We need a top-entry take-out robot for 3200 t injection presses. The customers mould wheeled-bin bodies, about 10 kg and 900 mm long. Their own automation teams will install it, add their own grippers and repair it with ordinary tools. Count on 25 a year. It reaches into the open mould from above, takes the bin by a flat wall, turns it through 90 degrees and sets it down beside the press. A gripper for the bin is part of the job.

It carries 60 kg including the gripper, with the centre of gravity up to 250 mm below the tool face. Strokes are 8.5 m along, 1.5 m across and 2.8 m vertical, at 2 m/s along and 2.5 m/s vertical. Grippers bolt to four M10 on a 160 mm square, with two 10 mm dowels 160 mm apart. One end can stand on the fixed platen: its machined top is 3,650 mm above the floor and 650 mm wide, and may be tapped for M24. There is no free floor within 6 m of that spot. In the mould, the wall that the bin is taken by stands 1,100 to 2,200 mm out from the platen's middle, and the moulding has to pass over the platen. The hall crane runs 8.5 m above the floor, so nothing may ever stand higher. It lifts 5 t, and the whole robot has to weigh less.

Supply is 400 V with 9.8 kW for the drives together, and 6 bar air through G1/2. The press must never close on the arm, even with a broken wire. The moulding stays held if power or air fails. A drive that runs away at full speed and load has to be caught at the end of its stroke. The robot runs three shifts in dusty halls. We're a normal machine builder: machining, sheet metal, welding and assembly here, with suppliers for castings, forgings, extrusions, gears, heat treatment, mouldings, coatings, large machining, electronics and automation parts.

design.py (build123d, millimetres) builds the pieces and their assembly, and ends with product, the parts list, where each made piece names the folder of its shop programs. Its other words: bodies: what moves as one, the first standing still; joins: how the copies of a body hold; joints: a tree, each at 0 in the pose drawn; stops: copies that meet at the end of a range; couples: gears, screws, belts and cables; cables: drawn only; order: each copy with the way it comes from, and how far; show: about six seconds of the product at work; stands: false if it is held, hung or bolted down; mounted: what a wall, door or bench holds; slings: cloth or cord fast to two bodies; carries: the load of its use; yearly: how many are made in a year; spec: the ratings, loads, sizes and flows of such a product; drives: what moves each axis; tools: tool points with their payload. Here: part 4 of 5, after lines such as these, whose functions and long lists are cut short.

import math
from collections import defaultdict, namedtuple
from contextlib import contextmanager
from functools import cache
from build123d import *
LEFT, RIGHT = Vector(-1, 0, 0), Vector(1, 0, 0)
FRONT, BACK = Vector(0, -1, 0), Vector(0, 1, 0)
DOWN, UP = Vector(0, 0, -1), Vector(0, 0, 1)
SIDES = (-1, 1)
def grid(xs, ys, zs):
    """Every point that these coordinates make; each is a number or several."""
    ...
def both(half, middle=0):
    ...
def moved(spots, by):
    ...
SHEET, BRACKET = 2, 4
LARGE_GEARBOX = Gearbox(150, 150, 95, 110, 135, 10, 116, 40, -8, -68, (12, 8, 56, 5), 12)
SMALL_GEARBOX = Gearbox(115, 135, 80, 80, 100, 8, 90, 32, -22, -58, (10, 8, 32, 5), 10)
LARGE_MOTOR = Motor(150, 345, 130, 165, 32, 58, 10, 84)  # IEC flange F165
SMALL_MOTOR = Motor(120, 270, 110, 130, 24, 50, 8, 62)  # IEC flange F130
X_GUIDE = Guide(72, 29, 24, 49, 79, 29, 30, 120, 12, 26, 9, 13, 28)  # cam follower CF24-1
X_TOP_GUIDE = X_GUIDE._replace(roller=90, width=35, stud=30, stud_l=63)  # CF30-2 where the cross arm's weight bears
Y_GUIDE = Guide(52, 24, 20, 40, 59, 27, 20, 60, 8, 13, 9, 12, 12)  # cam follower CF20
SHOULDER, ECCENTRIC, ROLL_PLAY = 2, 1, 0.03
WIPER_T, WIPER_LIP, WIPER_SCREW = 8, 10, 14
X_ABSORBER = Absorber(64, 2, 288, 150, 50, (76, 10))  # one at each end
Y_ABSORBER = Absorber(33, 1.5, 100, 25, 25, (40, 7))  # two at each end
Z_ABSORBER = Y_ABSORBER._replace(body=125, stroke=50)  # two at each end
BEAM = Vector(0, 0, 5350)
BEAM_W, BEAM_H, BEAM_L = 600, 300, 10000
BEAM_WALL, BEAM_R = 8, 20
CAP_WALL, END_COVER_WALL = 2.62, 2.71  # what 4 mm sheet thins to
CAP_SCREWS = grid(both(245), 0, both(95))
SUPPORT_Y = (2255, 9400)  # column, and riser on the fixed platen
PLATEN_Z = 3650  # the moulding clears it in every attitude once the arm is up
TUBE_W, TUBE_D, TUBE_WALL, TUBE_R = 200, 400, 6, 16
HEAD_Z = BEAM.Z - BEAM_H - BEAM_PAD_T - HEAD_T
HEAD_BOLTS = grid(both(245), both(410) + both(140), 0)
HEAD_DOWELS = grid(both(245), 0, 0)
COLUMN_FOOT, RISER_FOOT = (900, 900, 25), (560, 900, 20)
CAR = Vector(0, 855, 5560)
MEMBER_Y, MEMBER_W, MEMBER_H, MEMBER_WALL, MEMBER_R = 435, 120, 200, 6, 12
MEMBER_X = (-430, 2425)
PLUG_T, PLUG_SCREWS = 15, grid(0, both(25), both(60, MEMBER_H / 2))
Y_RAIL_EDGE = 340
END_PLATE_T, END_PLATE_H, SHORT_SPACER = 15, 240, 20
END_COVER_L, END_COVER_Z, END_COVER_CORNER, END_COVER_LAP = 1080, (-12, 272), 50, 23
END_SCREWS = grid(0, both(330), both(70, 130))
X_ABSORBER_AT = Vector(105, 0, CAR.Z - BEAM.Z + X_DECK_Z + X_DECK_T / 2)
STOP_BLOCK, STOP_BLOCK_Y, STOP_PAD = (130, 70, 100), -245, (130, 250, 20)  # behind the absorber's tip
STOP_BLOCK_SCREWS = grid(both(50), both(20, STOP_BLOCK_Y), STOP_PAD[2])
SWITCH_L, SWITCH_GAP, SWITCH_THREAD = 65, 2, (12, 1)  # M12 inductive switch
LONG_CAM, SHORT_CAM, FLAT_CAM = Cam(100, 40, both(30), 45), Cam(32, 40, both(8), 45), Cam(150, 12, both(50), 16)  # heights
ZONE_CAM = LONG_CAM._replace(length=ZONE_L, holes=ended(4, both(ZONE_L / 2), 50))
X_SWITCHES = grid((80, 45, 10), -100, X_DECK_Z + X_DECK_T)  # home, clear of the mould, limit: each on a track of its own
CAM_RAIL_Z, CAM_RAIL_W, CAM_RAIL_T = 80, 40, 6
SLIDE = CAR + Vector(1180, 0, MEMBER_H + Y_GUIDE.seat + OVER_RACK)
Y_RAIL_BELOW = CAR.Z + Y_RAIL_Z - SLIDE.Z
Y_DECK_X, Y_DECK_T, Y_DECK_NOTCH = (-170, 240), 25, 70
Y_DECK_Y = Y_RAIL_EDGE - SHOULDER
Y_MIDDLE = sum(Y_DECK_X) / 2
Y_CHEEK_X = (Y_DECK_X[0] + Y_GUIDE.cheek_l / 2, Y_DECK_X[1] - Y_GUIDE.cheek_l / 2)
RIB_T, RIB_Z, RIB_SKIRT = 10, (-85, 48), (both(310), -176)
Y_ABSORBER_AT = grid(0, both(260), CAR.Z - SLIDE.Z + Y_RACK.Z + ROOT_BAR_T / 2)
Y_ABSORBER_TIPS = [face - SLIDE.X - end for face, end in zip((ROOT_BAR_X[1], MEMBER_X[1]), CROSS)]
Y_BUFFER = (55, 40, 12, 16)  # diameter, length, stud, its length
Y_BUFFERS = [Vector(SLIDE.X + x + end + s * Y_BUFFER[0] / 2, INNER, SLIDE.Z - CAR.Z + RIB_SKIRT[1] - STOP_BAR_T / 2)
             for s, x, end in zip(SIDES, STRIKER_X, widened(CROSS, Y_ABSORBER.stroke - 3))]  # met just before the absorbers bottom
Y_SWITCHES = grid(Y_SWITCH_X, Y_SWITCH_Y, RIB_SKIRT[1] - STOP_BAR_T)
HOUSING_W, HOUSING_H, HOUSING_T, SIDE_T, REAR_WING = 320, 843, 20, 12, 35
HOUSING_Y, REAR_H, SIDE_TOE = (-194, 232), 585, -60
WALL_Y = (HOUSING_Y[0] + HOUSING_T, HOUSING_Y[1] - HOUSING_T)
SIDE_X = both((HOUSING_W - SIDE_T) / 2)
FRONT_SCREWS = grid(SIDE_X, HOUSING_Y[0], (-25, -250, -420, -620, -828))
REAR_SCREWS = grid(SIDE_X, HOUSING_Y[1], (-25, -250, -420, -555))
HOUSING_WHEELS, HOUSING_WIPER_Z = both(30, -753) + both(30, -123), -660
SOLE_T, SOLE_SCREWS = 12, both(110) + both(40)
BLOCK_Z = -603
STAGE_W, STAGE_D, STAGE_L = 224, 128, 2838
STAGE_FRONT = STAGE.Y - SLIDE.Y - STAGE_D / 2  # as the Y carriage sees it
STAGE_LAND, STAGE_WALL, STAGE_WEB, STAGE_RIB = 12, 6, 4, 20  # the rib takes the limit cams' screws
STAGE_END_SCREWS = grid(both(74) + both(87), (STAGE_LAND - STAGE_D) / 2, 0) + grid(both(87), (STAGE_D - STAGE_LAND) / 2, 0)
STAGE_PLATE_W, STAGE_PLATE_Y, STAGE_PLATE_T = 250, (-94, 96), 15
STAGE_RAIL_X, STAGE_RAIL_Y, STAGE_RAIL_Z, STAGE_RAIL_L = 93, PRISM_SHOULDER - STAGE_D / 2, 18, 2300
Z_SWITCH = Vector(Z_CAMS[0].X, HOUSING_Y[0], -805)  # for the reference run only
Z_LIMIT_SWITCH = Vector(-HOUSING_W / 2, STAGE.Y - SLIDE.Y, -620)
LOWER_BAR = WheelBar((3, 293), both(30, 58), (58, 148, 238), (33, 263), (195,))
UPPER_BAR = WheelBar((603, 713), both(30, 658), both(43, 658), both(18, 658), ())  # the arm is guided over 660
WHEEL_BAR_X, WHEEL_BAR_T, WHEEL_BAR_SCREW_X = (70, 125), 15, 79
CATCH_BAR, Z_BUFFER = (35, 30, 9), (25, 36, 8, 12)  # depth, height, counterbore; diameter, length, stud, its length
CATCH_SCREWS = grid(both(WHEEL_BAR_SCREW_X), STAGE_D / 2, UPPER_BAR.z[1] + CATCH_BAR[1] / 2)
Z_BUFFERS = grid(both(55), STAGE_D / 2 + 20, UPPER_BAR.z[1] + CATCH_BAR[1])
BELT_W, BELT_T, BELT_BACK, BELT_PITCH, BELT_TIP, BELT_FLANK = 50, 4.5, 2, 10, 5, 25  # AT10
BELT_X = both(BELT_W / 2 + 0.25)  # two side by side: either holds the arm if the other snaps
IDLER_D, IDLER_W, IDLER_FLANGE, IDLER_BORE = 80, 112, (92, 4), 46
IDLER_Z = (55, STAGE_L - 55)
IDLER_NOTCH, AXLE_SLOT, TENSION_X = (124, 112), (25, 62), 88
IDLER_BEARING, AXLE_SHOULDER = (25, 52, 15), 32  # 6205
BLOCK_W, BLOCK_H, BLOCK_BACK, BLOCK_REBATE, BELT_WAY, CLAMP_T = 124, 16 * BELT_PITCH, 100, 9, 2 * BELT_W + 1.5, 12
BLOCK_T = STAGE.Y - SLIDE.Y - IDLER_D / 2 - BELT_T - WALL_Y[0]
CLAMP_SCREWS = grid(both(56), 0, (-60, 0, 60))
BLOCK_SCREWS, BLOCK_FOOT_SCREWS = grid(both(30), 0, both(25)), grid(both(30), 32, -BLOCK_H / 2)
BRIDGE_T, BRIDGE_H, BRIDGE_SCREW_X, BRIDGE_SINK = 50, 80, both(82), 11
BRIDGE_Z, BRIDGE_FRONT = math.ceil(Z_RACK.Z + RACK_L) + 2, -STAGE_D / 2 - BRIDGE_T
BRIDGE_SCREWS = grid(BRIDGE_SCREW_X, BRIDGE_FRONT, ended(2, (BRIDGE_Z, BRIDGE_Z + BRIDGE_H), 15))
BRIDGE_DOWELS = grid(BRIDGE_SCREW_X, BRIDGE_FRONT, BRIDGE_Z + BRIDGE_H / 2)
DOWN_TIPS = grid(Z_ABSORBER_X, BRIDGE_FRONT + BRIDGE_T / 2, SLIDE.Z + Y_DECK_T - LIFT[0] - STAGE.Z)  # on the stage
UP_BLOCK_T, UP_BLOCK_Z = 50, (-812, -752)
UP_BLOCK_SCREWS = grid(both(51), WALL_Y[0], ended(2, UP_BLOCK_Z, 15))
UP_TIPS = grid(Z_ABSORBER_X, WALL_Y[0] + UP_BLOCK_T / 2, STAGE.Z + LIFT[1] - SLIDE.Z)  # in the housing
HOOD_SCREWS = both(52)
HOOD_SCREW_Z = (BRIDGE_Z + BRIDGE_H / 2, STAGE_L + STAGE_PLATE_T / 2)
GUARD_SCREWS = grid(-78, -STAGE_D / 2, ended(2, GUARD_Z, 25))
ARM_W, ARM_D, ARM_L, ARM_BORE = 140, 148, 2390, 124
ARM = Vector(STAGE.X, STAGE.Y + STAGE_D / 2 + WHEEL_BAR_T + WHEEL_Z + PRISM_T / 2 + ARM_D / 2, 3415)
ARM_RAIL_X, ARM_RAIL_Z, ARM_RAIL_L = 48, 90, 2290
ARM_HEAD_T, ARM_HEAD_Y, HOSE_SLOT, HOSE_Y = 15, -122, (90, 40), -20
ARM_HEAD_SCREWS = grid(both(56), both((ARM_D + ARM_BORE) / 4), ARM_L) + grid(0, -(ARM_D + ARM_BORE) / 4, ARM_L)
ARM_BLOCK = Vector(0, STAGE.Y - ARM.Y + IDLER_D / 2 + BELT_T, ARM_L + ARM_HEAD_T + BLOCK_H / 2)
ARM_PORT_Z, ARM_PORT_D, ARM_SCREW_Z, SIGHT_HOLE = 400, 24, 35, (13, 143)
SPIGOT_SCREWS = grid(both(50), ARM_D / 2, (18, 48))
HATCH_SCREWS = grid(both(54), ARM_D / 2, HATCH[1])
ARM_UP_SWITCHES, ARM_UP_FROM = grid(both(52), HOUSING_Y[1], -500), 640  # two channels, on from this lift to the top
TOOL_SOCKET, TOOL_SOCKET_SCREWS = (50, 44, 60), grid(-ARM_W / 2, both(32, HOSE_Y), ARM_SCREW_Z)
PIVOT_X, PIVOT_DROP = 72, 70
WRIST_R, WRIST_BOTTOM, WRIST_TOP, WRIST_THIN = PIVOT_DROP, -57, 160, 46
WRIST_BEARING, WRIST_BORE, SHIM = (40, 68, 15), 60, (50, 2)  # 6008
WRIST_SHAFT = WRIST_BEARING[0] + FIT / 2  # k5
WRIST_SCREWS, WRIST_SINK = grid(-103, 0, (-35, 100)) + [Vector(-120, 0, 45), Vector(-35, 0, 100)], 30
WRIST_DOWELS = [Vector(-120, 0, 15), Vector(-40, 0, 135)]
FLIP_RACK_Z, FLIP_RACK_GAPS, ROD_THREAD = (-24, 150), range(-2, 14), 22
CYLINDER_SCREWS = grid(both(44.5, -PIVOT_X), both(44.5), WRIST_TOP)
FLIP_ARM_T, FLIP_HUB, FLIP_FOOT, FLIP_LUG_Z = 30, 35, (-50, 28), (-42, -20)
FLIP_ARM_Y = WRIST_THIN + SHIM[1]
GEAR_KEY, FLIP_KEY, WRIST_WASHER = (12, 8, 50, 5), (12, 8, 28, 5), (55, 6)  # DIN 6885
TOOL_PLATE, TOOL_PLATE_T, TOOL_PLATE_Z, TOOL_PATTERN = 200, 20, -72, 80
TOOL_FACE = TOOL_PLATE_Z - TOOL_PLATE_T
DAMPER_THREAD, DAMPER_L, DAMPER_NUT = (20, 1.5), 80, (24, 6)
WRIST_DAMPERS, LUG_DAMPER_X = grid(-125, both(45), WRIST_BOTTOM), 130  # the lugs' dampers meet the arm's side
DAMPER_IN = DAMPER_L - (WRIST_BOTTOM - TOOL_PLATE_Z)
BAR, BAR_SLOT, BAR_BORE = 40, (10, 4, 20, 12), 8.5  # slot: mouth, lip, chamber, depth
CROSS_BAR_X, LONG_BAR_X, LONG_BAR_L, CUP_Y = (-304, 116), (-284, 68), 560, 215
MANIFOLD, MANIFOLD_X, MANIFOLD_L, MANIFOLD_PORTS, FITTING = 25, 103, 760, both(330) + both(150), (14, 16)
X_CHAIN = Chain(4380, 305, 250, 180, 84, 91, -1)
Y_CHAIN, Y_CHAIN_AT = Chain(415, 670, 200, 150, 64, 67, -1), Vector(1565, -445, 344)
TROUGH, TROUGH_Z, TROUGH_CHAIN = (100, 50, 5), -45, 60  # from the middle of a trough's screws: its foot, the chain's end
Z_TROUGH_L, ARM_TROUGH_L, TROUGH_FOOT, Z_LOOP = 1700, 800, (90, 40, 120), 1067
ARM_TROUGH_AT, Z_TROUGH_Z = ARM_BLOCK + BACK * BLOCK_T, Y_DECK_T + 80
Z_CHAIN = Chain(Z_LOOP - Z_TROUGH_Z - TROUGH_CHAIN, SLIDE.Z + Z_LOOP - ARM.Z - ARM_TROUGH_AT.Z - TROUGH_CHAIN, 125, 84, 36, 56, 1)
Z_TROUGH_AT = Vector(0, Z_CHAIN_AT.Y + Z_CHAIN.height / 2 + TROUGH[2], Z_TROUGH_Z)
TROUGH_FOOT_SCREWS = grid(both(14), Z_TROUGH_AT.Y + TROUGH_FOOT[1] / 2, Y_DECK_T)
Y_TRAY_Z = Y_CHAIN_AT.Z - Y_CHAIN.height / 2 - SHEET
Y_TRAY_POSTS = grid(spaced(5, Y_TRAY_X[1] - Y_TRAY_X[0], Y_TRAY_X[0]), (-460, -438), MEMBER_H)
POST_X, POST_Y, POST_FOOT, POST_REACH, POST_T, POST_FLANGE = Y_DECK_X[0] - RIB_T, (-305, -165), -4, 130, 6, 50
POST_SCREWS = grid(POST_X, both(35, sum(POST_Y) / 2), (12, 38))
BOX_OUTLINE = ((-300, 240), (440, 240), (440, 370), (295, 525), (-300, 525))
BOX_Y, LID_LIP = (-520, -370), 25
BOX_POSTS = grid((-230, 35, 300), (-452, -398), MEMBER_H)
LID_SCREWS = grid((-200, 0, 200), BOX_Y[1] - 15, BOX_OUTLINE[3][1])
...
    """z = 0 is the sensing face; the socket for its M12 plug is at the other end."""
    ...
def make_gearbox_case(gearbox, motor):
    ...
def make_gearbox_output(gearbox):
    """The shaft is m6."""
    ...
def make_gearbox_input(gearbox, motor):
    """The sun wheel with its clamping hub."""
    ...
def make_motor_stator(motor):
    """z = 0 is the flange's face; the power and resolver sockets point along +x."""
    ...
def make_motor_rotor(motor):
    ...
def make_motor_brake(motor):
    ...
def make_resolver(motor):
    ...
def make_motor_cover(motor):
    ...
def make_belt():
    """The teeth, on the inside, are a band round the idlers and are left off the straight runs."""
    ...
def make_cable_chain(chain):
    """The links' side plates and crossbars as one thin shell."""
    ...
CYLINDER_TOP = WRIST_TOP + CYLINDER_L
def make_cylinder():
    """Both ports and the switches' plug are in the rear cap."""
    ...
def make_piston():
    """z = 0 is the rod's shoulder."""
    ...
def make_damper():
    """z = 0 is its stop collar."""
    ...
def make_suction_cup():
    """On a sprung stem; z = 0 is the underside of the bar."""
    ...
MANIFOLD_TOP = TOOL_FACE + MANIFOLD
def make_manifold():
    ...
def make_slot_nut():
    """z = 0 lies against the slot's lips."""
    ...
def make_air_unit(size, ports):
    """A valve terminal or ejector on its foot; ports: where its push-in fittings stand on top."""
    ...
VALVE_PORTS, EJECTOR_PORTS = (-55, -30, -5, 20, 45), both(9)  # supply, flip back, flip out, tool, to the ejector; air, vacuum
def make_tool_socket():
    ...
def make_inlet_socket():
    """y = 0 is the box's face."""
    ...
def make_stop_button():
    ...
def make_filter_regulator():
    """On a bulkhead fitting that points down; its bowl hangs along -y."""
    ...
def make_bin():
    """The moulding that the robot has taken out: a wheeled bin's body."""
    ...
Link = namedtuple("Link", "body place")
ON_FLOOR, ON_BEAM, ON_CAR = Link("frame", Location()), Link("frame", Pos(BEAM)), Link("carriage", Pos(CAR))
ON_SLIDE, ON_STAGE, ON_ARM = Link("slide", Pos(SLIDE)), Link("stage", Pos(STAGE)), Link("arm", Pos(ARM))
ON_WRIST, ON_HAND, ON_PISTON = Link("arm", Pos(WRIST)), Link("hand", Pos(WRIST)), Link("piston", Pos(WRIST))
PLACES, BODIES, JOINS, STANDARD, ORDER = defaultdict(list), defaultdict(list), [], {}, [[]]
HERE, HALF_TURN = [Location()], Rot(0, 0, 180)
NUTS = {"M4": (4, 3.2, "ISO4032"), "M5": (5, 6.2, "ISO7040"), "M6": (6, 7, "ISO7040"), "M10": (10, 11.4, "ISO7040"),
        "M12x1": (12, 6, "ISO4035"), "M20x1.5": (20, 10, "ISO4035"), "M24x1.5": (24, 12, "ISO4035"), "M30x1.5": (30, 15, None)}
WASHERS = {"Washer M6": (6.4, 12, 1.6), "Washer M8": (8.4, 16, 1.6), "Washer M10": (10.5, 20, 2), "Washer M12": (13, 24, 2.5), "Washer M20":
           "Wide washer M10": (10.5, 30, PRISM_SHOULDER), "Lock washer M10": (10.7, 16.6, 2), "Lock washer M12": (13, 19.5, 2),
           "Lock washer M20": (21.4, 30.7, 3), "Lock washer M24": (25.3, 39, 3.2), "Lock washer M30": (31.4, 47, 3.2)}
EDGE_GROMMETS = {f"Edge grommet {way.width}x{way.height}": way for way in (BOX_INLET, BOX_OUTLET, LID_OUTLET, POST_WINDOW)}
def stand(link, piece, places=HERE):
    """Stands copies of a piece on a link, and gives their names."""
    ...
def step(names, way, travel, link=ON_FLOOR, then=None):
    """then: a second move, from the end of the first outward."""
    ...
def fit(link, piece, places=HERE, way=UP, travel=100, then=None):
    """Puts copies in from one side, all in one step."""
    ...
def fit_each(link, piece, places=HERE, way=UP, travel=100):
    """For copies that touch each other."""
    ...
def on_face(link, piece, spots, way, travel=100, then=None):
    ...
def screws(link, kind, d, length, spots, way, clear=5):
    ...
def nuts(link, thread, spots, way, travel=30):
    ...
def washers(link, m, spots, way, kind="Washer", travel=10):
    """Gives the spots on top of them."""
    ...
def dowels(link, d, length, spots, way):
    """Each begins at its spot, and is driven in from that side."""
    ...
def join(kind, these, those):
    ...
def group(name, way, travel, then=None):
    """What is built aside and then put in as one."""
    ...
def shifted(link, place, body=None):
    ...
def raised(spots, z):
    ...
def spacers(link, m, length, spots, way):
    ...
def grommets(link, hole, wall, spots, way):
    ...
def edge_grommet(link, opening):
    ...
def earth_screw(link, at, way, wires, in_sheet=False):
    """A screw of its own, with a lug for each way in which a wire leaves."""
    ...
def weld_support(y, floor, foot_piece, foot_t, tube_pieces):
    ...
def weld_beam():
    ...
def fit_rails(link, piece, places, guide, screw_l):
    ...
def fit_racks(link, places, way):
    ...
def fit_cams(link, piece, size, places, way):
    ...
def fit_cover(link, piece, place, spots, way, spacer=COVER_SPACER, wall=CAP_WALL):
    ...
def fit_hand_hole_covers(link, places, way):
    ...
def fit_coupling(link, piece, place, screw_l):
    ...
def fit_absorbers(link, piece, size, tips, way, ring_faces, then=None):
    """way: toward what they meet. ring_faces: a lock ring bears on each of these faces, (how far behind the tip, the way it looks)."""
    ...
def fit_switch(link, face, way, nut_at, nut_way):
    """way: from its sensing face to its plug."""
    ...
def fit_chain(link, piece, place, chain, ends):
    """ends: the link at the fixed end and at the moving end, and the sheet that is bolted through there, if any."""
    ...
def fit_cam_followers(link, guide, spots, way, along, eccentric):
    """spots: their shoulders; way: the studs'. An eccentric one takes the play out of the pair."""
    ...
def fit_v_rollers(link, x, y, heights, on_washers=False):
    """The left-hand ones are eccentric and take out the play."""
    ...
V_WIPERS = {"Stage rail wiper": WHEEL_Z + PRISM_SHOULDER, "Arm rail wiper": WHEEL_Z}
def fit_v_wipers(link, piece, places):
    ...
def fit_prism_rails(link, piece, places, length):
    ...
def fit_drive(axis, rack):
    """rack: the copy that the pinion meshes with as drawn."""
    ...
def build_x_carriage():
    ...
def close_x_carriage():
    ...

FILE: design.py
def fit_junction_box():
    floor = BOX_OUTLINE[0][1]
    spacers(ON_CAR, 6, floor - MEMBER_H, BOX_POSTS, UP)
    with group("Junction box", UP, 100):
        box = fit(ON_CAR, "Junction box")
        edge_grommet(ON_CAR, BOX_INLET)
        edge_grommet(ON_CAR, BOX_OUTLET)
        earth_screw(ON_CAR, BOX_EARTH, BACK, (LEFT, RIGHT), in_sheet=True)
        fit_coupling(ON_CAR, "Box coupling", Pos(BOX_COUPLING_AT), 16)
        nuts(ON_CAR, "M5", moved(COUPLING_SCREWS, BOX_COUPLING_AT + DOWN * SHEET), DOWN)
        fit(ON_CAR, "Chain shelf", HERE, FRONT)
        screws(ON_CAR, "Button screw", 6, 16, moved(SHELF_SCREWS, BACK * SHEET), BACK)
        nuts(ON_CAR, "M6", moved(SHELF_SCREWS, FRONT * BRACKET), FRONT)
        STANDARD["Standoff M3x10"] = "STANDOFF M3x10"
        holes = placed(BOARD_PLACE, BOARD_HOLES)
        join("press", box, fit(ON_CAR, "Standoff M3x10", [facing((p.X, BOX_Y[0], p.Z), BACK) for p in holes], FRONT, 15))
        fit(ON_CAR, "Interface board", [BOARD_PLACE], BACK, 200)
        screws(ON_CAR, "Pan screw", 3, 6, moved(holes, BACK * BOARD[2]), BACK)
    screws(ON_CAR, "Hexagon bolt", 6, 12, washers(ON_CAR, 6, raised(BOX_POSTS, floor + SHEET), UP), UP)
    with group("Junction lid", BACK, 60):
        STANDARD["Clinch nut M5"] = "CLINCH M5"
        join("press", fit(ON_CAR, "Junction lid"), on_face(ON_CAR, "Clinch nut M5", moved(LID_SCREWS, DOWN * 2 * SHEET), DOWN, 10))
        edge_grommet(ON_CAR, LID_OUTLET)
    screws(ON_CAR, "Button screw", 5, 8, LID_SCREWS, UP)


# ---------------------------------------------------------------- Y carriage and Z housing
def build_y_carriage():
    deck = fit(ON_SLIDE, "Y deck")
    ribs = [fit(ON_SLIDE, "Y rib", [Pos(x, 0, 0)], RIGHT * s)[0] for s, x in zip(SIDES, (Y_DECK_X[0] - RIB_T, Y_DECK_X[1]))]
    join("weld", ribs, deck + fit(ON_SLIDE, "Stop bar", HERE, DOWN))
    for s in SIDES:
        cheeks = fit(ON_SLIDE, "Y cheek", [Pos(x, s * Y_WIPER_Y, Y_RAIL_BELOW) * Rot(0, 0, 90 * s) for x in Y_CHEEK_X], UP, 150)
        for one, rib in zip(cheeks, ribs):
            join("weld", [one], deck + [rib])
        for level in SIDES:
            spots = grid(Y_CHEEK_X, s * Y_DECK_Y, Y_RAIL_BELOW + level * roller_offset(Y_GUIDE))
            fit_cam_followers(ON_SLIDE, Y_GUIDE, spots, FRONT * s, RIGHT, level < 0)
        fit_cam_followers(ON_SLIDE, Y_GUIDE, [p for p in Y_SIDE_ROLLERS if p.Y * s > 0], UP, RIGHT, s < 0)
    for face, at in zip(Y_SWITCH_FACES, Y_SWITCHES):
        fit_switch(ON_SLIDE, face, DOWN, at, DOWN)
    for s, tip, inside in zip(SIDES, Y_ABSORBER_TIPS, Y_DECK_X):
        fit_absorbers(ON_SLIDE, "Y absorber", Y_ABSORBER, moved(Y_ABSORBER_AT, RIGHT * tip), RIGHT * s, [(abs(tip - inside), LEFT * s)],
                      then=DOWN * 300 + FRONT * 100)
    with group("Z housing", DOWN, 300):
        fit(ON_SLIDE, "Housing front")
        fit_v_rollers(ON_SLIDE, HOUSING_WHEEL_X, WALL_Y[0], HOUSING_WHEELS, on_washers=True)
        fit_v_wipers(ON_SLIDE, "Stage rail wiper", HOUSING_WIPERS)
        fit(ON_SLIDE, "Housing side", grid(SIDE_X, 0, 0), BACK)
        screws(ON_SLIDE, "Cap screw", 6, 35, FRONT_SCREWS, FRONT)
        fit(ON_SLIDE, "Housing rear", HERE, BACK)
        screws(ON_SLIDE, "Cap screw", 6, 35, REAR_SCREWS, BACK)
        fit(ON_SLIDE, "Housing sole", HERE, DOWN)
        screws(ON_SLIDE, "Cap screw", 8, 25, grid(SOLE_SCREWS, HOUSING_Y[0] + HOUSING_T / 2, -HOUSING_H - SOLE_T), DOWN)
    screws(ON_SLIDE, "Cap screw", 10, 45, sum(hangers(Y_DECK_T), []), UP)
    for piece, at in (("Valve terminal", VALVES_AT), ("Vacuum ejector", EJECTOR_AT)):
        fit(ON_SLIDE, piece, [at])
        screws(ON_SLIDE, "Cap screw", 5, 16, moved(UNIT_SCREWS, at + UP * UNIT_FOOT), UP)
    earth_screw(ON_SLIDE, DECK_EARTH, UP, (FRONT,))


def close_y_carriage():
    for s, x in zip(SIDES, both((Y_DECK_X[1] - Y_DECK_X[0]) / 2 + RIB_T + WIPER_T / 2, Y_MIDDLE)):
        places = [facing((x, side * Y_RAIL_EDGE, Y_RAIL_BELOW), UP, FRONT * side) for side in SIDES]
        for side, place in zip(SIDES, places):
            fit(ON_SLIDE, "Y wiper", [place], FRONT * side, 30, then=RIGHT * s * 100)
        spots = all_placed(places, grid(SHOULDER + Y_GUIDE.cheek_t / 2, 0, both(WIPER_SCREW)))
        screws(ON_SLIDE, "Cap screw", 5, 16, moved(spots, RIGHT * s * WIPER_T / 2), RIGHT * s)
    fit(ON_SLIDE, "Chain post", HERE, LEFT)
    screws(ON_SLIDE, "Cap screw", 8, 16, washers(ON_SLIDE, 8, moved(POST_SCREWS, LEFT * POST_T), LEFT), LEFT)
    edge_grommet(ON_SLIDE, POST_WINDOW)


def fit_trough(link, piece, place, way):
    """way: its open side."""
    fit(link, piece, [place], way)
    screws(link, "Cap screw", 8, 20, placed(place, moved(BLOCK_SCREWS, BACK * TROUGH[2])), way)


# ---------------------------------------------------------------- telescope
def fit_bearing(inner, outer, size, place, way):
    """inner, outer: the links that bear its rings."""
    rings = stand(inner, f"Bearing {size} inner ring", [place]) + stand(outer, f"Bearing {size} outer ring", [place])
    return step(rings, way, 100, inner)


def fit_idler(z, way, name):
    axle_link = shifted(ON_STAGE, facing((0, 0, z), RIGHT, UP))
    wheel_link = Link(name, axle_link.place)
    with group(name, way, 150):
        idler, axle = fit(wheel_link, "Idler"), fit(axle_link, "Idler axle", HERE, UP, 200)
        for s in SIDES:
            inner, outer = fit_bearing(axle_link, wheel_link, 6205, facing((0, 0, s * (IDLER_W / 2 - IDLER_BEARING[2])), UP * s), UP * s)
            join("press", [inner], axle)
            join("press", [outer], idler)
            on_face(axle_link, "Idler spacer", grid(0, 0, s * IDLER_W / 2), UP * s)


def fit_stage_plate(z, way):
    fit(ON_STAGE, "Stage plate", [Pos(0, 0, z - STAGE_PLATE_T * (way.Z < 0))], way)
    outside = z + way.Z * STAGE_PLATE_T
    screws(ON_STAGE, "Cap screw", 6, 30, raised(STAGE_END_SCREWS, outside), way)
    screws(ON_STAGE, "Cap screw", 10, 80, washers(ON_STAGE, 10, grid(both(TENSION_X), 0, outside), way, "Lock washer"), way)


def build_stage():
    profile = fit(ON_STAGE, "Stage profile")
    fit_prism_rails(ON_STAGE, "Stage rail", STAGE_RAIL_PLACES, STAGE_RAIL_L)
    rack = fit_racks(ON_STAGE, [Z_RACK_PLACE], FRONT)
    fit_cams(ON_STAGE, "Long cam", LONG_CAM, Z_CAM_PLACES[:1], FRONT)
    fit_cams(ON_STAGE, "Short cam", SHORT_CAM, Z_CAM_PLACES[1:], FRONT)
    fit_cams(ON_STAGE, "Flat cam", FLAT_CAM, Z_LIMIT_PLACES, LEFT)
    face = STAGE_D / 2 + WHEEL_BAR_T
    places = [Pos(0, face - WHEEL_BAR_T / 2, 0) * turn for turn in (Location(), HALF_TURN)]
    for piece, bar in (("Wheel bar", LOWER_BAR), ("Upper wheel bar", UPPER_BAR)):
        join("press", profile, dowels(ON_STAGE, 8, 24, on_both_bars(bar.dowels, STAGE_D / 2 + STAGE_LAND), BACK))
        fit(ON_STAGE, piece, places, BACK)
        screws(ON_STAGE, "Cap screw", 8, 25, on_both_bars(bar.screws, face), BACK)
        fit_v_rollers(ON_STAGE, STAGE_WHEEL_X, face, bar.wheels)
    fit_v_wipers(ON_STAGE, "Arm rail wiper", STAGE_WIPERS)
    fit_idler(IDLER_Z[0], DOWN, "lower idler")
    fit_idler(IDLER_Z[1], UP, "upper idler")
    fit(ON_SLIDE, "Belt clamp", [HOUSING_BLOCK * Pos(0, -BELT_BACK, 0)], FRONT)
    fit(ON_ARM, "Belt clamp", [Pos(ARM_BLOCK) * Pos(0, -BELT_BACK, 0)], BACK)
    ORDER[-1].append({"put": stand(ON_STAGE, "Belt", grid(BELT_X, 0, 0)), "in_place": "threaded"})
    fit(ON_SLIDE, "Belt block", [HOUSING_BLOCK], FRONT)
    screws(ON_SLIDE, "Cap screw", 6, 60, placed(HOUSING_BLOCK, CLAMP_HEADS), FRONT)
    fit(ON_STAGE, "Belt guard", HERE, FRONT)
    screws(ON_STAGE, "Button screw", 5, 10, moved(GUARD_SCREWS, FRONT * SHEET), FRONT)
    fit(ON_STAGE, "Catch bar", HERE, BACK)
    screws(ON_STAGE, "Cap screw", 8, 40, moved(CATCH_SCREWS, BACK * (CATCH_BAR[0] - CATCH_BAR[2])), BACK)
    on_face(ON_STAGE, "Z buffer", Z_BUFFERS, UP, 20)
    return profile, rack


def build_telescope():
    """On the bench, where both clamps are closed on the belt in the open."""
    profile, rack = build_stage()
    with group("Arm", DOWN, 2000):
        build_arm()
    with group("Arm head", UP, 12, then=BACK * 300):
        fit(ON_ARM, "Arm head")
        fit(ON_ARM, "Belt block", [ARM_BLOCK])
        screws(ON_ARM, "Cap screw", 8, 30, moved(BLOCK_FOOT_SCREWS, ARM_BLOCK + DOWN * ARM_HEAD_T), DOWN)
    screws(ON_ARM, "Cap screw", 6, 30, moved(ARM_HEAD_SCREWS, UP * ARM_HEAD_T), UP)
    screws(ON_ARM, "Cap screw", 6, 60, moved(CLAMP_HEADS, ARM_BLOCK), BACK)
    fit_trough(ON_ARM, "Arm chain trough", Pos(ARM_TROUGH_AT), BACK)
    return profile, rack


def close_telescope(profile):
    """The two bars in the housing's lock holes bear the telescope until the lift's drive is in."""
    screws(ON_SLIDE, "Cap screw", 8, 35, moved(BLOCK_SCREWS, Vector(0, HOUSING_Y[0], BLOCK_Z)), FRONT)
    with group("Upward stop", DOWN, 1000):
        fit(ON_SLIDE, "Absorber block")
        fit_absorbers(ON_SLIDE, "Z absorber", Z_ABSORBER, UP_TIPS, DOWN, [(UP_BLOCK_Z[1] - UP_TIPS[0].Z, UP)])
    screws(ON_SLIDE, "Cap screw", 10, 40, moved(UP_BLOCK_SCREWS, FRONT * HOUSING_T), FRONT)
    fit_stage_plate(0, DOWN)
    fit_stage_plate(STAGE_L, UP)
    join("press", profile, dowels(ON_STAGE, 12, 40, moved(BRIDGE_DOWELS, BACK * (BRIDGE_T + STAGE_LAND - 40)), FRONT))
    with group("Downward stop", FRONT, 100):
        fit(ON_STAGE, "Stop bridge")
        fit_absorbers(ON_STAGE, "Z absorber", Z_ABSORBER, DOWN_TIPS, DOWN, [(BRIDGE_Z + BRIDGE_H - DOWN_TIPS[0].Z, UP)])
    screws(ON_STAGE, "Cap screw", 10, 55, moved(BRIDGE_SCREWS, BACK * BRIDGE_SINK), FRONT)
    spacers(ON_STAGE, 6, SHORT_SPACER, grid(HOOD_SCREWS, STAGE_PLATE_Y[0], HOOD_SCREW_Z[1]), FRONT)
    fit(ON_STAGE, "Stage hood", HERE, FRONT, 200)
    screws(ON_STAGE, "Button screw", 6, 12, grid(HOOD_SCREWS, BRIDGE_FRONT - SHEET, HOOD_SCREW_Z), FRONT)
    fit_switch(ON_SLIDE, Z_SWITCH_FACE, FRONT, Z_SWITCH, FRONT)
    fit_switch(ON_SLIDE, Z_LIMIT_FACE, LEFT, Z_LIMIT_SWITCH, LEFT)
    for face, at in zip(ARM_UP_FACES, ARM_UP_SWITCHES):
        fit_switch(ON_SLIDE, face, BACK, at, BACK)


# ---------------------------------------------------------------- wrist and gripper
FLIP_AXIS = facing((0, 0, 0), BACK, DOWN)

def build_wrist():
    rear = fit(ON_WRIST, "Wrist rear")
    join("press", rear, dowels(ON_WRIST, 8, 24, moved(WRIST_DOWELS, FRONT * 12), FRONT))
    fit(ON_WRIST, "Wear strip", HERE, FRONT)
    with group("Flip shaft", FRONT, 150):
        shaft = fit(ON_HAND, "Wrist shaft", [FLIP_AXIS])
        fit(ON_HAND, "Key 12x8x50", [facing(DOWN * WRIST_SHAFT / 2, DOWN, BACK)], DOWN, 10)
        fit(ON_HAND, "Wrist gear", [FLIP_AXIS], FRONT, 120)
    fit(ON_PISTON, "Flip rack", HERE, FRONT)
    front = fit(ON_WRIST, "Wrist front", HERE, FRONT)
    screws(ON_WRIST, "Cap screw", 8, 50, moved(WRIST_SCREWS, FRONT * WRIST_SINK), FRONT)
    on_face(ON_WRIST, "Damper", raised(WRIST_DAMPERS, TOOL_PLATE_Z), DOWN, DAMPER_IN + 5)
    on_face(ON_WRIST, "Damper nut", WRIST_DAMPERS, DOWN, 20)
    for s, half in zip(SIDES, (front, rear)):
        way = BACK * s
        inner, outer = fit_bearing(ON_HAND, ON_WRIST, 6008, facing(way * (WRIST_THIN - WRIST_BEARING[2]), way), way)
        join("press", [inner], shaft)
        join("press", [outer], half)
        on_face(ON_HAND, "Shim 40x50x2", [way * WRIST_THIN], way, 40)
        fit(ON_HAND, "Key 12x8x28", [facing(placed(FLIP_AXIS, FLIP_KEYS)[s > 0], DOWN, BACK)], DOWN, 10)
        fit(ON_HAND, "Flip arm", [way * (FLIP_ARM_Y + FLIP_ARM_T / 2)], way)
        on_face(ON_HAND, "Wrist washer", [way * (FLIP_ARM_Y + FLIP_ARM_T)], way)
        screws(ON_HAND, "Cap screw", 12, 30, washers(ON_HAND, 12, [way * (FLIP_ARM_Y + FLIP_ARM_T + WRIST_WASHER[1])], way, "Lock washer"), way)
    lugs = grid(LUG_DAMPER_X, both(FLIP_ARM_Y + FLIP_ARM_T / 2), FLIP_LUG_Z[1])
    on_face(ON_HAND, "Damper", raised(lugs, PIVOT_X - ARM_W / 2), UP, DAMPER_L)
    on_face(ON_HAND, "Damper nut", lugs, UP, 30)
    fit(ON_HAND, "Tool plate", HERE, DOWN)
    screws(ON_HAND, "Cap screw", 10, 30, moved(FLIP_PLATE_SCREWS, UP * 11), DOWN)
    step(stand(ON_WRIST, "Cylinder barrel") + stand(ON_PISTON, "Cylinder piston", [Pos(-PIVOT_X, 0, FLIP_RACK_Z[1])]), UP, 100)
    screws(ON_WRIST, "Cap screw", 8, 180, raised(CYLINDER_SCREWS, CYLINDER_TOP), UP)


def build_arm():
    fit(ON_ARM, "Arm profile")
    fit_prism_rails(ON_ARM, "Arm rail", ARM_RAIL_PLACES, ARM_RAIL_L)
    with group("Wrist", DOWN, 400):
        build_wrist()
    screws(ON_ARM, "Cap screw", 10, 30, SPIGOT_SCREWS, BACK)
    screws(ON_ARM, "Cap screw", 10, 16, grid(0, -spigot_face(-1) - 16, ARM_SCREW_Z), FRONT)  # its tip bears on the spigot
    fit_cams(ON_ARM, "Flat cam", FLAT_CAM, ARM_UP_PLACES, BACK)
    fit(ON_ARM, "Hatch cover", HERE, BACK)
    screws(ON_ARM, "Button screw", 5, 10, moved(HATCH_SCREWS, BACK * SHEET), BACK)
    for s in SIDES:
        grommets(ON_ARM, ARM_PORT_D, (ARM_W - ARM_BORE) // 2, grid(s * ARM_W / 2, HOSE_Y, ARM_PORT_Z), RIGHT * s)
    fit(ON_ARM, "Tool socket", HERE, LEFT)
    screws(ON_ARM, "Cap screw", 5, 10, moved(TOOL_SOCKET_SCREWS, LEFT * 4), LEFT)


def build_gripper():
    under = TOOL_FACE - 2 * BAR
    fit(ON_HAND, "Cross bar", grid(0, both(TOOL_PATTERN), TOOL_FACE - BAR / 2))
    fit(ON_HAND, "Long bar", grid(LONG_BAR_X, 0, under + BAR / 2), DOWN)
    screws(ON_HAND, "Cap screw", 10, 100, washers(ON_HAND, 10, grid(LONG_BAR_X, both(TOOL_PATTERN), TOOL_FACE), UP), UP)
    nuts(ON_HAND, "M10", washers(ON_HAND, 10, grid(LONG_BAR_X, both(TOOL_PATTERN), under), DOWN, travel=30), DOWN)
    fit(ON_HAND, "Suction cup", grid(LONG_BAR_X, both(CUP_Y), under), DOWN)
    nuts(ON_HAND, "M12x1", washers(ON_HAND, 12, grid(LONG_BAR_X, both(CUP_Y), under + BAR), UP, travel=40), UP, 40)
    fit(ON_HAND, "Slot nut", grid(MANIFOLD_X, both(TOOL_PATTERN), TOOL_FACE - BAR_SLOT[1]), RIGHT, 40)
    fit(ON_HAND, "Vacuum manifold")
    screws(ON_HAND, "Cap screw", 6, 35, grid(MANIFOLD_X, both(TOOL_PATTERN), MANIFOLD_TOP), UP)


ON_COLUMN = shifted(ON_FLOOR, Pos(0, SUPPORT_Y[0], 0))


def fit_inlet_box():
    link = ON_COLUMN
    earth_screw(link, COLUMN_EARTH, BACK, (LEFT, RIGHT))
    spacers(link, 6, INLET_DEPTH - SHEET, INLET_SCREWS, BACK)
    with group("Inlet box", BACK, 150):
        fit(link, "Inlet box")
        earth_screw(link, INLET_EARTH, FRONT, (RIGHT,), in_sheet=True)
        sockets = grid(INLET_X, INLET_FACE, SOCKET_Z)
        fit(link, "Inlet socket", sockets, BACK)
        spots = [at + p for at in sockets for p in SOCKET_SCREWS]
        screws(link, "Cap screw", 4, 12, moved(spots, BACK * 4), BACK)
        nuts(link, "M4", moved(spots, FRONT * SHEET), FRONT)
        panel_units = [Vector(INLET_X, INLET_FACE, AIR_Z), Vector(STOP_BUTTON[0], INLET_FACE, STOP_BUTTON[1])]
        for piece, at in zip(("Filter regulator", "Stop button"), panel_units):
            fit(link, piece, [facing(at, BACK, LEFT)], BACK)
        on_face(link, "Panel nut", moved(panel_units, FRONT * SHEET), FRONT, 50)
    screws(link, "Button screw", 6, 12, moved(INLET_SCREWS, BACK * INLET_DEPTH), BACK)


# ---------------------------------------------------------------- the whole
X_SWITCH_FACES = raised(X_SWITCHES, BEAM.Z - CAR.Z + LONG_CAM.height + SWITCH_GAP)
Y_SWITCH_FACES = raised(Y_SWITCHES, CAR.Z - SLIDE.Z + CAM_RAIL_Z - SWITCH_GAP)
Z_SWITCH_FACE = Vector(Z_SWITCH.X, STAGE_FRONT - LONG_CAM.height - SWITCH_GAP, Z_SWITCH.Z)
Z_LIMIT_FACE = Vector(-STAGE_W / 2 - FLAT_CAM.height - SWITCH_GAP, Z_LIMIT_SWITCH.Y, Z_LIMIT_SWITCH.Z)
ARM_UP_FACES = [Vector(p.X, ARM.Y - SLIDE.Y + ARM_D / 2 + FLAT_CAM.height + SWITCH_GAP, p.Z) for p in ARM_UP_SWITCHES]
HOUSING_BLOCK = Pos(0, WALL_Y[0] + BLOCK_T, BLOCK_Z) * HALF_TURN
CLAMP_HEADS = moved(CLAMP_SCREWS, BACK * (BLOCK_T - BLOCK_REBATE))

weld_support(SUPPORT_Y[0], 0, "Column foot", COLUMN_FOOT[2], ("Column duct", "Column tube"))
weld_support(SUPPORT_Y[1], PLATEN_Z, "Riser foot", RISER_FOOT[2], ("Riser tube", "Riser tube"))
with group("Beam", UP, 200):
    weld_beam()
    grommets(ON_BEAM, CABLE_HOLE, BEAM_WALL, BEAM_INLETS, DOWN)
    grommets(ON_BEAM, CABLE_HOLE, BEAM_WALL, BEAM_OUTLETS, UP)
for number, y in enumerate(SUPPORT_Y, 1):
    join("press", dowels(ON_FLOOR, 16, 40, moved(HEAD_DOWELS, Vector(0, y, HEAD_Z)), DOWN), [f"Head plate-{number}"])
    screws(ON_FLOOR, "Hexagon bolt", 20, 45, washers(ON_FLOOR, 20, moved(HEAD_BOLTS, Vector(0, y, HEAD_Z)), DOWN), DOWN)
grommets(ON_FLOOR, CABLE_HOLE, TUBE_WALL, DUCT_HOLES, BACK)
fit_inlet_box()
fit_hand_hole_covers(ON_FLOOR, [COLUMN_HAND_PLACE], BACK)
fit_hand_hole_covers(ON_BEAM, [Pos(at) for at in BEAM_HAND_HOLES], UP)
fit_coupling(ON_BEAM, "Beam coupling", BEAM_COUPLING_PLACE, 12)
fit_rails(ON_BEAM, "X rail", X_RAIL_PLACES, X_GUIDE, 35)
x_racks = fit_racks(ON_BEAM, X_RACK_PLACES, UP)
fit_each(ON_BEAM, "X chain tray", X_TRAY_AT)
screws(ON_BEAM, "Button screw", 6, 10, moved(X_TRAY_HOLES, UP * SHEET), UP)
fit_cams(ON_BEAM, "Long cam", LONG_CAM, X_CAM_PLACES, UP)
fit_cams(ON_BEAM, "Zone cam", ZONE_CAM, [X_ZONE_PLACE], UP)

with group("Cross arm", FRONT, 1600):
    y_rack = build_x_carriage()
    with group("Y carriage", RIGHT, 1600):
        build_y_carriage()
    close_y_carriage()
    on_face(ON_CAR, "Y buffer", Y_BUFFERS, FRONT, 20)
    fit(ON_CAR, "End plate", [Pos(MEMBER_X[1], 0, 0)], RIGHT)
    end_face = RIGHT * (MEMBER_X[1] + END_PLATE_T)
    screws(ON_CAR, "Cap screw", 10, 25, [p + end_face + BACK * y for y in both(MEMBER_Y) for p in PLUG_SCREWS], RIGHT)
    rim = facing((MEMBER_X[1] - END_COVER_LAP, 0, sum(END_COVER_Z) / 2), RIGHT, BACK)
    fit_cover(ON_CAR, "End cover", rim, moved(END_SCREWS, end_face), RIGHT, SHORT_SPACER, END_COVER_WALL)
close_x_carriage()
for s, end, place, y in zip(SIDES, ("Near", "Far"), X_STOP_PLACES, (0, BEAM_L)):
    stop = shifted(ON_BEAM, place)
    with group(f"{end} traverse stop", BACK * s, 500):
        fit(stop, "Stop block")
        faces = zip(both(STOP_BLOCK[1] / 2, -STOP_BLOCK_Y), (BACK, FRONT))
        fit_absorbers(stop, "X absorber", X_ABSORBER, grid(0, 0, X_ABSORBER_AT.Z), BACK, faces)
    screws(stop, "Cap screw", 12, 120, washers(stop, 12, moved(STOP_BLOCK_SCREWS, UP * STOP_BLOCK[2]), UP), UP)
    fit_cover(ON_BEAM, "Beam cap", facing((0, y, -BEAM_H / 2), BACK * s, RIGHT), moved(CAP_SCREWS, Vector(0, y, -BEAM_H / 2)), BACK * s)

with group("Telescope", DOWN, 2900):
    stage_profile, z_rack = build_telescope()
close_telescope(stage_profile)

for axis, rack in zip("XYZ", (x_racks[0], *y_rack, *z_rack)):
    fit_drive(axis, rack)
fit_junction_box()
spacers(ON_CAR, 6, round(Y_TRAY_Z - MEMBER_H), Y_TRAY_POSTS, UP)
fit(ON_CAR, "Y chain tray")
screws(ON_CAR, "Button screw", 6, 10, raised(Y_TRAY_POSTS, Y_TRAY_Z + SHEET), UP)
fit(ON_SLIDE, "Trough foot")
screws(ON_SLIDE, "Cap screw", 8, 140, moved(TROUGH_FOOT_SCREWS, UP * TROUGH_FOOT[2]), UP)
fit_trough(ON_SLIDE, "Z chain trough", Pos(Z_TROUGH_AT) * HALF_TURN, FRONT)
fit_chain(ON_BEAM, "X chain", X_CHAIN_PLACE, X_CHAIN, ((ON_BEAM, 0), (ON_CAR, BRACKET)))
fit_chain(ON_CAR, "Y chain", Y_CHAIN_PLACE, Y_CHAIN, ((ON_CAR, SHEET), (ON_SLIDE, POST_T)))
fit_chain(ON_SLIDE, "Z chain", Z_CHAIN_PLACE, Z_CHAIN, ((ON_SLIDE, TROUGH[2]), (ON_ARM, TROUGH[2])))
with group("Gripper", DOWN, 150):
    build_gripper()
screws(ON_HAND, "Cap screw", 10, 60, washers(ON_HAND, 10, moved(TOOL_SCREWS, DOWN * BAR), DOWN), DOWN)
fit(ON_HAND, "Bin", HERE, DOWN)


def copies(piece, part):
    return [place * part for place in PLACES[piece]]


if __name__ == "__main__":
    assembly = Compound(children=[
        *copies("Column foot", make_column_foot()),  # Column foot
        *copies("Column duct", make_column_duct()),  # Column duct
        *copies("Column tube", make_column_tube()),  # Column tube
        *copies("Head plate", make_head_plate()),  # Head plate
        *copies("Gusset", make_gusset()),  # Gusset
        *copies("Riser foot", make_riser_foot()),  # Riser foot
        *copies("Riser tube", make_riser_tube()),  # Riser tube
        *copies("Near beam", make_near_beam()),  # Near beam
        *copies("Diaphragm", make_diaphragm()),  # Diaphragm
        *copies("Far beam", make_far_beam()),  # Far beam
        *copies("Beam pad", make_beam_pad()),  # Beam pad
        *copies("Rail pad", make_rail_pad()),  # Rail pad
        *copies("Rack pad", make_rack_pad()),  # Rack pad
        *copies("Stop pad", make_stop_pad()),  # Stop pad
        *copies("Inlet box", make_inlet_box()),  # Inlet box
        *copies("Hand hole cover", make_hand_hole_cover()),  # Hand hole cover
        *copies("X rail", make_x_rail()),  # X rail
        *copies("Rack", make_rack()),  # Rack
        *copies("X chain tray", make_x_chain_tray()),  # X chain tray
        *copies("Long cam", make_long_cam()),  # Long cam
        *copies("Zone cam", make_zone_cam()),  # Zone cam
        *copies("X side deck", make_x_side_deck()),  # X side deck
        *copies("X deck", make_x_deck()),  # X deck
        *copies("Deck web", make_deck_web()),  # Deck web
        *copies("X cheek", make_x_cheek()),  # X cheek
        *copies("Saddle", make_saddle()),  # Saddle
        *copies("Saddle tie", make_saddle_tie()),  # Saddle tie
        *copies("Near member", make_near_member()),  # Near member
        *copies("Member foot", make_member_foot()),  # Member foot
        *copies("Near pad", make_near_pad()),  # Near pad
        *copies("Member plug", make_member_plug()),  # Member plug
        *copies("Fairing", make_fairing()),  # Fairing
        *copies("Far member", make_far_member()),  # Far member
        *copies("Far pad", make_far_pad()),  # Far pad
        *copies("Buffer bush", make_buffer_bush()),  # Buffer bush
        *copies("Y rail", make_y_rail()),  # Y rail
        *copies("Root bar", make_root_bar()),  # Root bar
        *copies("Cam rail", make_cam_rail()),  # Cam rail
        *copies("Cam rail clip", make_cam_rail_clip()),  # Cam rail clip
        *copies("Y deck", make_y_deck()),  # Y deck
        *copies("Y rib", make_y_rib()),  # Y rib
        *copies("Stop bar", make_stop_bar()),  # Stop bar
        *copies("Y cheek", make_y_cheek()),  # Y cheek
        *copies("Housing front", make_housing_front()),  # Housing front
        *copies("Housing side", make_housing_side()),  # Housing side
        *copies("Housing rear", make_housing_rear()),  # Housing rear
        *copies("Housing sole", make_housing_sole()),  # Housing sole
        *copies("Chain post", make_chain_post()),  # Chain post
        *copies("End plate", make_end_plate()),  # End plate
        *copies("End cover", make_end_cover()),  # End cover
        *copies("Roller cover", make_roller_cover()),  # Roller cover
        *copies("Stop block", make_stop_block()),  # Stop block
        *copies("Beam cap", make_beam_cap()),  # Beam cap
        *copies("Stage profile", make_stage_profile()),  # Stage profile
        *copies("Stage rail", make_stage_rail()),  # Stage rail
        *copies("Short cam", make_short_cam()),  # Short cam
        *copies("Flat cam", make_flat_cam()),  # Flat cam
        *copies("Wheel bar", make_wheel_bar()),  # Wheel bar
        *copies("Upper wheel bar", make_upper_wheel_bar()),  # Upper wheel bar
        *copies("Idler", make_idler()),  # Idler
        *copies("Idler axle", make_idler_axle()),  # Idler axle
        *copies("Idler spacer", make_idler_spacer()),  # Idler spacer
        *copies("Belt clamp", make_belt_clamp()),  # Belt clamp
        *copies("Belt block", make_belt_block()),  # Belt block
        *copies("Belt guard", make_belt_guard()),  # Belt guard
        *copies("Catch bar", make_catch_bar()),  # Catch bar
        *copies("Arm profile", make_arm_profile()),  # Arm profile
        *copies("Arm rail", make_arm_rail()),  # Arm rail
        *copies("Wrist rear", make_wrist_rear()),  # Wrist rear
        *copies("Wear strip", make_wear_strip()),  # Wear strip
        *copies("Wrist shaft", make_wrist_shaft()),  # Wrist shaft
        *copies("Wrist gear", make_wrist_gear()),  # Wrist gear
        *copies("Flip rack", make_flip_rack()),  # Flip rack
        *copies("Wrist front", make_wrist_front()),  # Wrist front
        *copies("Flip arm", make_flip_arm()),  # Flip arm
        *copies("Wrist washer", make_wrist_washer()),  # Wrist washer
        *copies("Tool plate", make_tool_plate()),  # Tool plate
        *copies("Hatch cover", make_hatch_cover()),  # Hatch cover
        *copies("Arm head", make_arm_head()),  # Arm head
        *copies("Arm chain trough", make_arm_chain_trough()),  # Arm chain trough
        *copies("Absorber block", make_absorber_block()),  # Absorber block
        *copies("Stage plate", make_stage_plate()),  # Stage plate
        *copies("Stop bridge", make_stop_bridge()),  # Stop bridge
        *copies("Stage hood", make_stage_hood()),  # Stage hood
        *copies("Large motor plate", make_large_motor_plate()),  # Large motor plate
        *copies("X pinion", make_x_pinion()),  # X pinion
        *copies("Large pinion washer", make_large_pinion_washer()),  # Large pinion washer
        *copies("Motor plate", make_motor_plate()),  # Motor plate
        *copies("Pinion", make_pinion()),  # Pinion
        *copies("Pinion washer", make_pinion_washer()),  # Pinion washer
        *copies("Z pinion", make_z_pinion()),  # Z pinion
        *copies("Junction box", make_junction_box()),  # Junction box
        *copies("Chain shelf", make_chain_shelf()),  # Chain shelf
        *copies("Interface board", make_interface_board()),  # Interface board
        *copies("Junction lid", make_junction_lid()),  # Junction lid
        *copies("Y chain tray", make_y_chain_tray()),  # Y chain tray
        *copies("Trough foot", make_trough_foot()),  # Trough foot
        *copies("Z chain trough", make_z_chain_trough()),  # Z chain trough
        *copies("Cross bar", make_cross_bar()),  # Cross bar
        *copies("Long bar", make_long_bar()),  # Long bar
        *copies("Grommet 80x8", make_grommet(80, 8)),  # Grommet 80x8
        *copies("Grommet 80x6", make_grommet(80, 6)),  # Grommet 80x6
        *copies("Cable lug", make_cable_lug()),  # Cable lug
        *copies("Spacer M6x120", make_spacer(6, 120)),  # Spacer M6x120
        *copies("Inlet socket", make_inlet_socket()),  # Inlet socket
        *copies("Filter regulator", make_filter_regulator()),  # Filter regulator
        *copies("Stop button", make_stop_button()),  # Stop button
        *copies("Panel nut", make_nut(22, THIN_NUT)),  # Panel nut
        *copies("Beam coupling", make_coupling(BEAM_COUPLING_W)),  # Beam coupling
        *copies("Eccentric cam follower 72", make_cam_follower(X_GUIDE, ECCENTRIC)),  # Eccentric cam follower 72
        *copies("Lock washer M24", make_ring(*WASHERS["Lock washer M24"])),  # Lock washer M24
        *copies("Cam follower 90", make_cam_follower(X_TOP_GUIDE)),  # Cam follower 90
        *copies("Lock washer M30", make_ring(*WASHERS["Lock washer M30"])),  # Lock washer M30
        *copies("Nut M30x1.5", make_nut(*NUTS["M30x1.5"][:2])),  # Nut M30x1.5
        *copies("Cam follower 72", make_cam_follower(X_GUIDE)),  # Cam follower 72
        *copies("Inductive switch", make_switch()),  # Inductive switch
        *copies("Eccentric cam follower 52", make_cam_follower(Y_GUIDE, ECCENTRIC)),  # Eccentric cam follower 52
        *copies("Lock washer M20", make_ring(*WASHERS["Lock washer M20"])),  # Lock washer M20
        *copies("Cam follower 52", make_cam_follower(Y_GUIDE)),  # Cam follower 52
        *copies("Y absorber", make_absorber(Y_ABSORBER)),  # Y absorber
        *copies("Lock ring M33", make_ring(Y_ABSORBER.d, *Y_ABSORBER.ring)),  # Lock ring M33
        *copies("Wide washer M10", make_ring(*WASHERS["Wide washer M10"])),  # Wide washer M10
        *copies("Eccentric V roller", make_v_roller(ECCENTRIC)),  # Eccentric V roller
        *copies("V roller", make_v_roller()),  # V roller
        *copies("Stage rail wiper", make_v_wiper(V_WIPERS["Stage rail wiper"])),  # Stage rail wiper
        *copies("Valve terminal", make_air_unit(VALVES, VALVE_PORTS)),  # Valve terminal
        *copies("Vacuum ejector", make_air_unit(EJECTOR, EJECTOR_PORTS)),  # Vacuum ejector
        *copies("Y wiper", make_wiper(Y_GUIDE)),  # Y wiper
        *copies("Edge grommet 84x110", make_edge_grommet(EDGE_GROMMETS["Edge grommet 84x110"])),  # Edge grommet 84x110
        *copies("Y buffer", make_buffer(Y_BUFFER)),  # Y buffer
        *copies("Spacer M6x20", make_spacer(6, 20)),  # Spacer M6x20
        *copies("X wiper", make_wiper(X_GUIDE)),  # X wiper
        *copies("X absorber", make_absorber(X_ABSORBER)),  # X absorber
        *copies("Lock ring M64", make_ring(X_ABSORBER.d, *X_ABSORBER.ring)),  # Lock ring M64
        *copies("Spacer M6x55", make_spacer(6, 55)),  # Spacer M6x55
        *copies("Arm rail wiper", make_v_wiper(V_WIPERS["Arm rail wiper"])),  # Arm rail wiper
        *copies("Bearing 6205 inner ring", make_bearing_ring(IDLER_BEARING, outer=False)),  # Bearing 6205 inner ring
        *copies("Bearing 6205 outer ring", make_bearing_ring(IDLER_BEARING, outer=True)),  # Bearing 6205 outer ring
        *copies("Belt", make_belt()),  # Belt

        *copies("Z buffer", make_buffer(Z_BUFFER)),  # Z buffer
        *copies("Key 12x8x50", make_key(GEAR_KEY)),  # Key 12x8x50
        *copies("Damper", make_damper()),  # Damper
        *copies("Damper nut", make_nut(DAMPER_THREAD[0], DAMPER_NUT[1], DAMPER_NUT[0])),  # Damper nut
        *copies("Bearing 6008 inner ring", make_bearing_ring(WRIST_BEARING, outer=False)),  # Bearing 6008 inner ring
        *copies("Bearing 6008 outer ring", make_bearing_ring(WRIST_BEARING, outer=True)),  # Bearing 6008 outer ring
        *copies("Shim 40x50x2", make_ring(WRIST_BEARING[0] + 0.1, *SHIM)),  # Shim 40x50x2
        *copies("Key 12x8x28", make_key(FLIP_KEY)),  # Key 12x8x28
        *copies("Lock washer M12", make_ring(*WASHERS["Lock washer M12"])),  # Lock washer M12
        *copies("Cylinder barrel", make_cylinder()),  # Cylinder barrel
        *copies("Cylinder piston", make_piston()),  # Cylinder piston
        *copies("Grommet 24x8", make_grommet(24, 8)),  # Grommet 24x8
        *copies("Tool socket", make_tool_socket()),  # Tool socket
        *copies("Z absorber", make_absorber(Z_ABSORBER)),  # Z absorber
        *copies("Lock washer M10", make_ring(*WASHERS["Lock washer M10"])),  # Lock washer M10
        *copies("X gearbox input", make_gearbox_input(LARGE_GEARBOX, LARGE_MOTOR)),  # X gearbox input
        *copies("X gearbox case", make_gearbox_case(LARGE_GEARBOX, LARGE_MOTOR)),  # X gearbox case
        *copies("X gearbox output", make_gearbox_output(LARGE_GEARBOX)),  # X gearbox output
        *copies("Key 12x8x56", make_key(LARGE_GEARBOX.key)),  # Key 12x8x56
        *copies("X motor stator", make_motor_stator(LARGE_MOTOR)),  # X motor stator
        *copies("X motor rotor", make_motor_rotor(LARGE_MOTOR)),  # X motor rotor
        *copies("X motor brake", make_motor_brake(LARGE_MOTOR)),  # X motor brake
        *copies("X motor resolver", make_resolver(LARGE_MOTOR)),  # X motor resolver
        *copies("X motor cover", make_motor_cover(LARGE_MOTOR)),  # X motor cover
        *copies("Gearbox plug", make_gearbox_plug()),  # Gearbox plug
        *copies("Rack oiler", make_oiler()),  # Rack oiler
        *copies("Y gearbox input", make_gearbox_input(SMALL_GEARBOX, SMALL_MOTOR)),  # Y gearbox input
        *copies("Y gearbox case", make_gearbox_case(SMALL_GEARBOX, SMALL_MOTOR)),  # Y gearbox case
        *copies("Y gearbox output", make_gearbox_output(SMALL_GEARBOX)),  # Y gearbox output
        *copies("Key 10x8x32", make_key(SMALL_GEARBOX.key)),  # Key 10x8x32
        *copies("Y motor stator", make_motor_stator(SMALL_MOTOR)),  # Y motor stator
        *copies("Y motor rotor", make_motor_rotor(SMALL_MOTOR)),  # Y motor rotor
        *copies("Y motor brake", make_motor_brake(SMALL_MOTOR)),  # Y motor brake
        *copies("Y motor resolver", make_resolver(SMALL_MOTOR)),  # Y motor resolver
        *copies("Y motor cover", make_motor_cover(SMALL_MOTOR)),  # Y motor cover
        *copies("Z gearbox input", make_gearbox_input(LARGE_GEARBOX, LARGE_MOTOR)),  # Z gearbox input
        *copies("Z gearbox case", make_gearbox_case(LARGE_GEARBOX, LARGE_MOTOR)),  # Z gearbox case
        *copies("Z gearbox output", make_gearbox_output(LARGE_GEARBOX)),  # Z gearbox output
        *copies("Z motor stator", make_motor_stator(LARGE_MOTOR)),  # Z motor stator
        *copies("Z motor rotor", make_motor_rotor(LARGE_MOTOR)),  # Z motor rotor
        *copies("Z motor brake", make_motor_brake(LARGE_MOTOR)),  # Z motor brake
        *copies("Z motor resolver", make_resolver(LARGE_MOTOR)),  # Z motor resolver
        *copies("Z motor cover", make_motor_cover(LARGE_MOTOR)),  # Z motor cover
        *copies("Spacer M6x40", make_spacer(6, 40)),  # Spacer M6x40
        *copies("Edge grommet 164x40", make_edge_grommet(EDGE_GROMMETS["Edge grommet 164x40"])),  # Edge grommet 164x40
        *copies("Edge grommet 116x28", make_edge_grommet(EDGE_GROMMETS["Edge grommet 116x28"])),  # Edge grommet 116x28
        *copies("Box coupling", make_coupling(BOX_COUPLING_W)),  # Box coupling
        *copies("Edge grommet 180x70", make_edge_grommet(EDGE_GROMMETS["Edge grommet 180x70"])),  # Edge grommet 180x70
        *copies("Spacer M6x110", make_spacer(6, 110)),  # Spacer M6x110
        *copies("X chain", make_cable_chain(X_CHAIN)),  # X chain
        *copies("Y chain", make_cable_chain(Y_CHAIN)),  # Y chain
        *copies("Z chain", make_cable_chain(Z_CHAIN)),  # Z chain
        *copies("Suction cup", make_suction_cup()),  # Suction cup
        *copies("Slot nut", make_slot_nut()),  # Slot nut
        *copies("Vacuum manifold", make_manifold()),  # Vacuum manifold
        *copies("Bin", make_bin()),  # Bin
        *copies("Button screw M5x8", make_screw("ISO7380", 5, 8)),  # Button screw M5x8
        *copies("Button screw M5x10", make_screw("ISO7380", 5, 10)),  # Button screw M5x10
        *copies("Button screw M6x10", make_screw("ISO7380", 6, 10)),  # Button screw M6x10
        *copies("Button screw M6x12", make_screw("ISO7380", 6, 12)),  # Button screw M6x12
        *copies("Button screw M6x16", make_screw("ISO7380", 6, 16)),  # Button screw M6x16
        *copies("Cap screw M4x12", make_screw("ISO4762", 4, 12)),  # Cap screw M4x12
        *copies("Cap screw M5x10", make_screw("ISO4762", 5, 10)),  # Cap screw M5x10
        *copies("Cap screw M5x12", make_screw("ISO4762", 5, 12)),  # Cap screw M5x12
        *copies("Cap screw M5x16", make_screw("ISO4762", 5, 16)),  # Cap screw M5x16
        *copies("Cap screw M5x55", make_screw("ISO4762", 5, 55)),  # Cap screw M5x55
        *copies("Cap screw M6x16", make_screw("ISO4762", 6, 16)),  # Cap screw M6x16
        *copies("Cap screw M6x25", make_screw("ISO4762", 6, 25)),  # Cap screw M6x25
        *copies("Cap screw M6x30", make_screw("ISO4762", 6, 30)),  # Cap screw M6x30
        *copies("Cap screw M6x35", make_screw("ISO4762", 6, 35)),  # Cap screw M6x35
        *copies("Cap screw M6x45", make_screw("ISO4762", 6, 45)),  # Cap screw M6x45
        *copies("Cap screw M6x60", make_screw("ISO4762", 6, 60)),  # Cap screw M6x60
        *copies("Cap screw M8x16", make_screw("ISO4762", 8, 16)),  # Cap screw M8x16
        *copies("Cap screw M8x20", make_screw("ISO4762", 8, 20)),  # Cap screw M8x20
        *copies("Cap screw M8x25", make_screw("ISO4762", 8, 25)),  # Cap screw M8x25
        *copies("Cap screw M8x30", make_screw("ISO4762", 8, 30)),  # Cap screw M8x30
        *copies("Cap screw M8x35", make_screw("ISO4762", 8, 35)),  # Cap screw M8x35
        *copies("Cap screw M8x40", make_screw("ISO4762", 8, 40)),  # Cap screw M8x40
        *copies("Cap screw M8x50", make_screw("ISO4762", 8, 50)),  # Cap screw M8x50
        *copies("Cap screw M8x140", make_screw("ISO4762", 8, 140)),  # Cap screw M8x140
        *copies("Cap screw M8x180", make_screw("ISO4762", 8, 180)),  # Cap screw M8x180
        *copies("Cap screw M10x16", make_screw("ISO4762", 10, 16)),  # Cap screw M10x16
        *copies("Cap screw M10x25", make_screw("ISO4762", 10, 25)),  # Cap screw M10x25
        *copies("Cap screw M10x30", make_screw("ISO4762", 10, 30)),  # Cap screw M10x30
        *copies("Cap screw M10x35", make_screw("ISO4762", 10, 35)),  # Cap screw M10x35
        *copies("Cap screw M10x40", make_screw("ISO4762", 10, 40)),  # Cap screw M10x40
        *copies("Cap screw M10x45", make_screw("ISO4762", 10, 45)),  # Cap screw M10x45
        *copies("Cap screw M10x55", make_screw("ISO4762", 10, 55)),  # Cap screw M10x55
        *copies("Cap screw M10x60", make_screw("ISO4762", 10, 60)),  # Cap screw M10x60
        *copies("Cap screw M10x80", make_screw("ISO4762", 10, 80)),  # Cap screw M10x80
        *copies("Cap screw M10x100", make_screw("ISO4762", 10, 100)),  # Cap screw M10x100
        *copies("Cap screw M12x25", make_screw("ISO4762", 12, 25)),  # Cap screw M12x25
        *copies("Cap screw M12x30", make_screw("ISO4762", 12, 30)),  # Cap screw M12x30
        *copies("Cap screw M12x35", make_screw("ISO4762", 12, 35)),  # Cap screw M12x35
        *copies("Cap screw M12x55", make_screw("ISO4762", 12, 55)),  # Cap screw M12x55
        *copies("Cap screw M12x120", make_screw("ISO4762", 12, 120)),  # Cap screw M12x120
        *copies("Clinch nut M5", make_clinch_nut()),  # Clinch nut M5
        *copies("Dowel 8x24", make_dowel(8, 24)),  # Dowel 8x24
        *copies("Dowel 12x40", make_dowel(12, 40)),  # Dowel 12x40
        *copies("Dowel 16x40", make_dowel(16, 40)),  # Dowel 16x40
        *copies("Hexagon bolt M6x12", make_screw("ISO4017", 6, 12)),  # Hexagon bolt M6x12
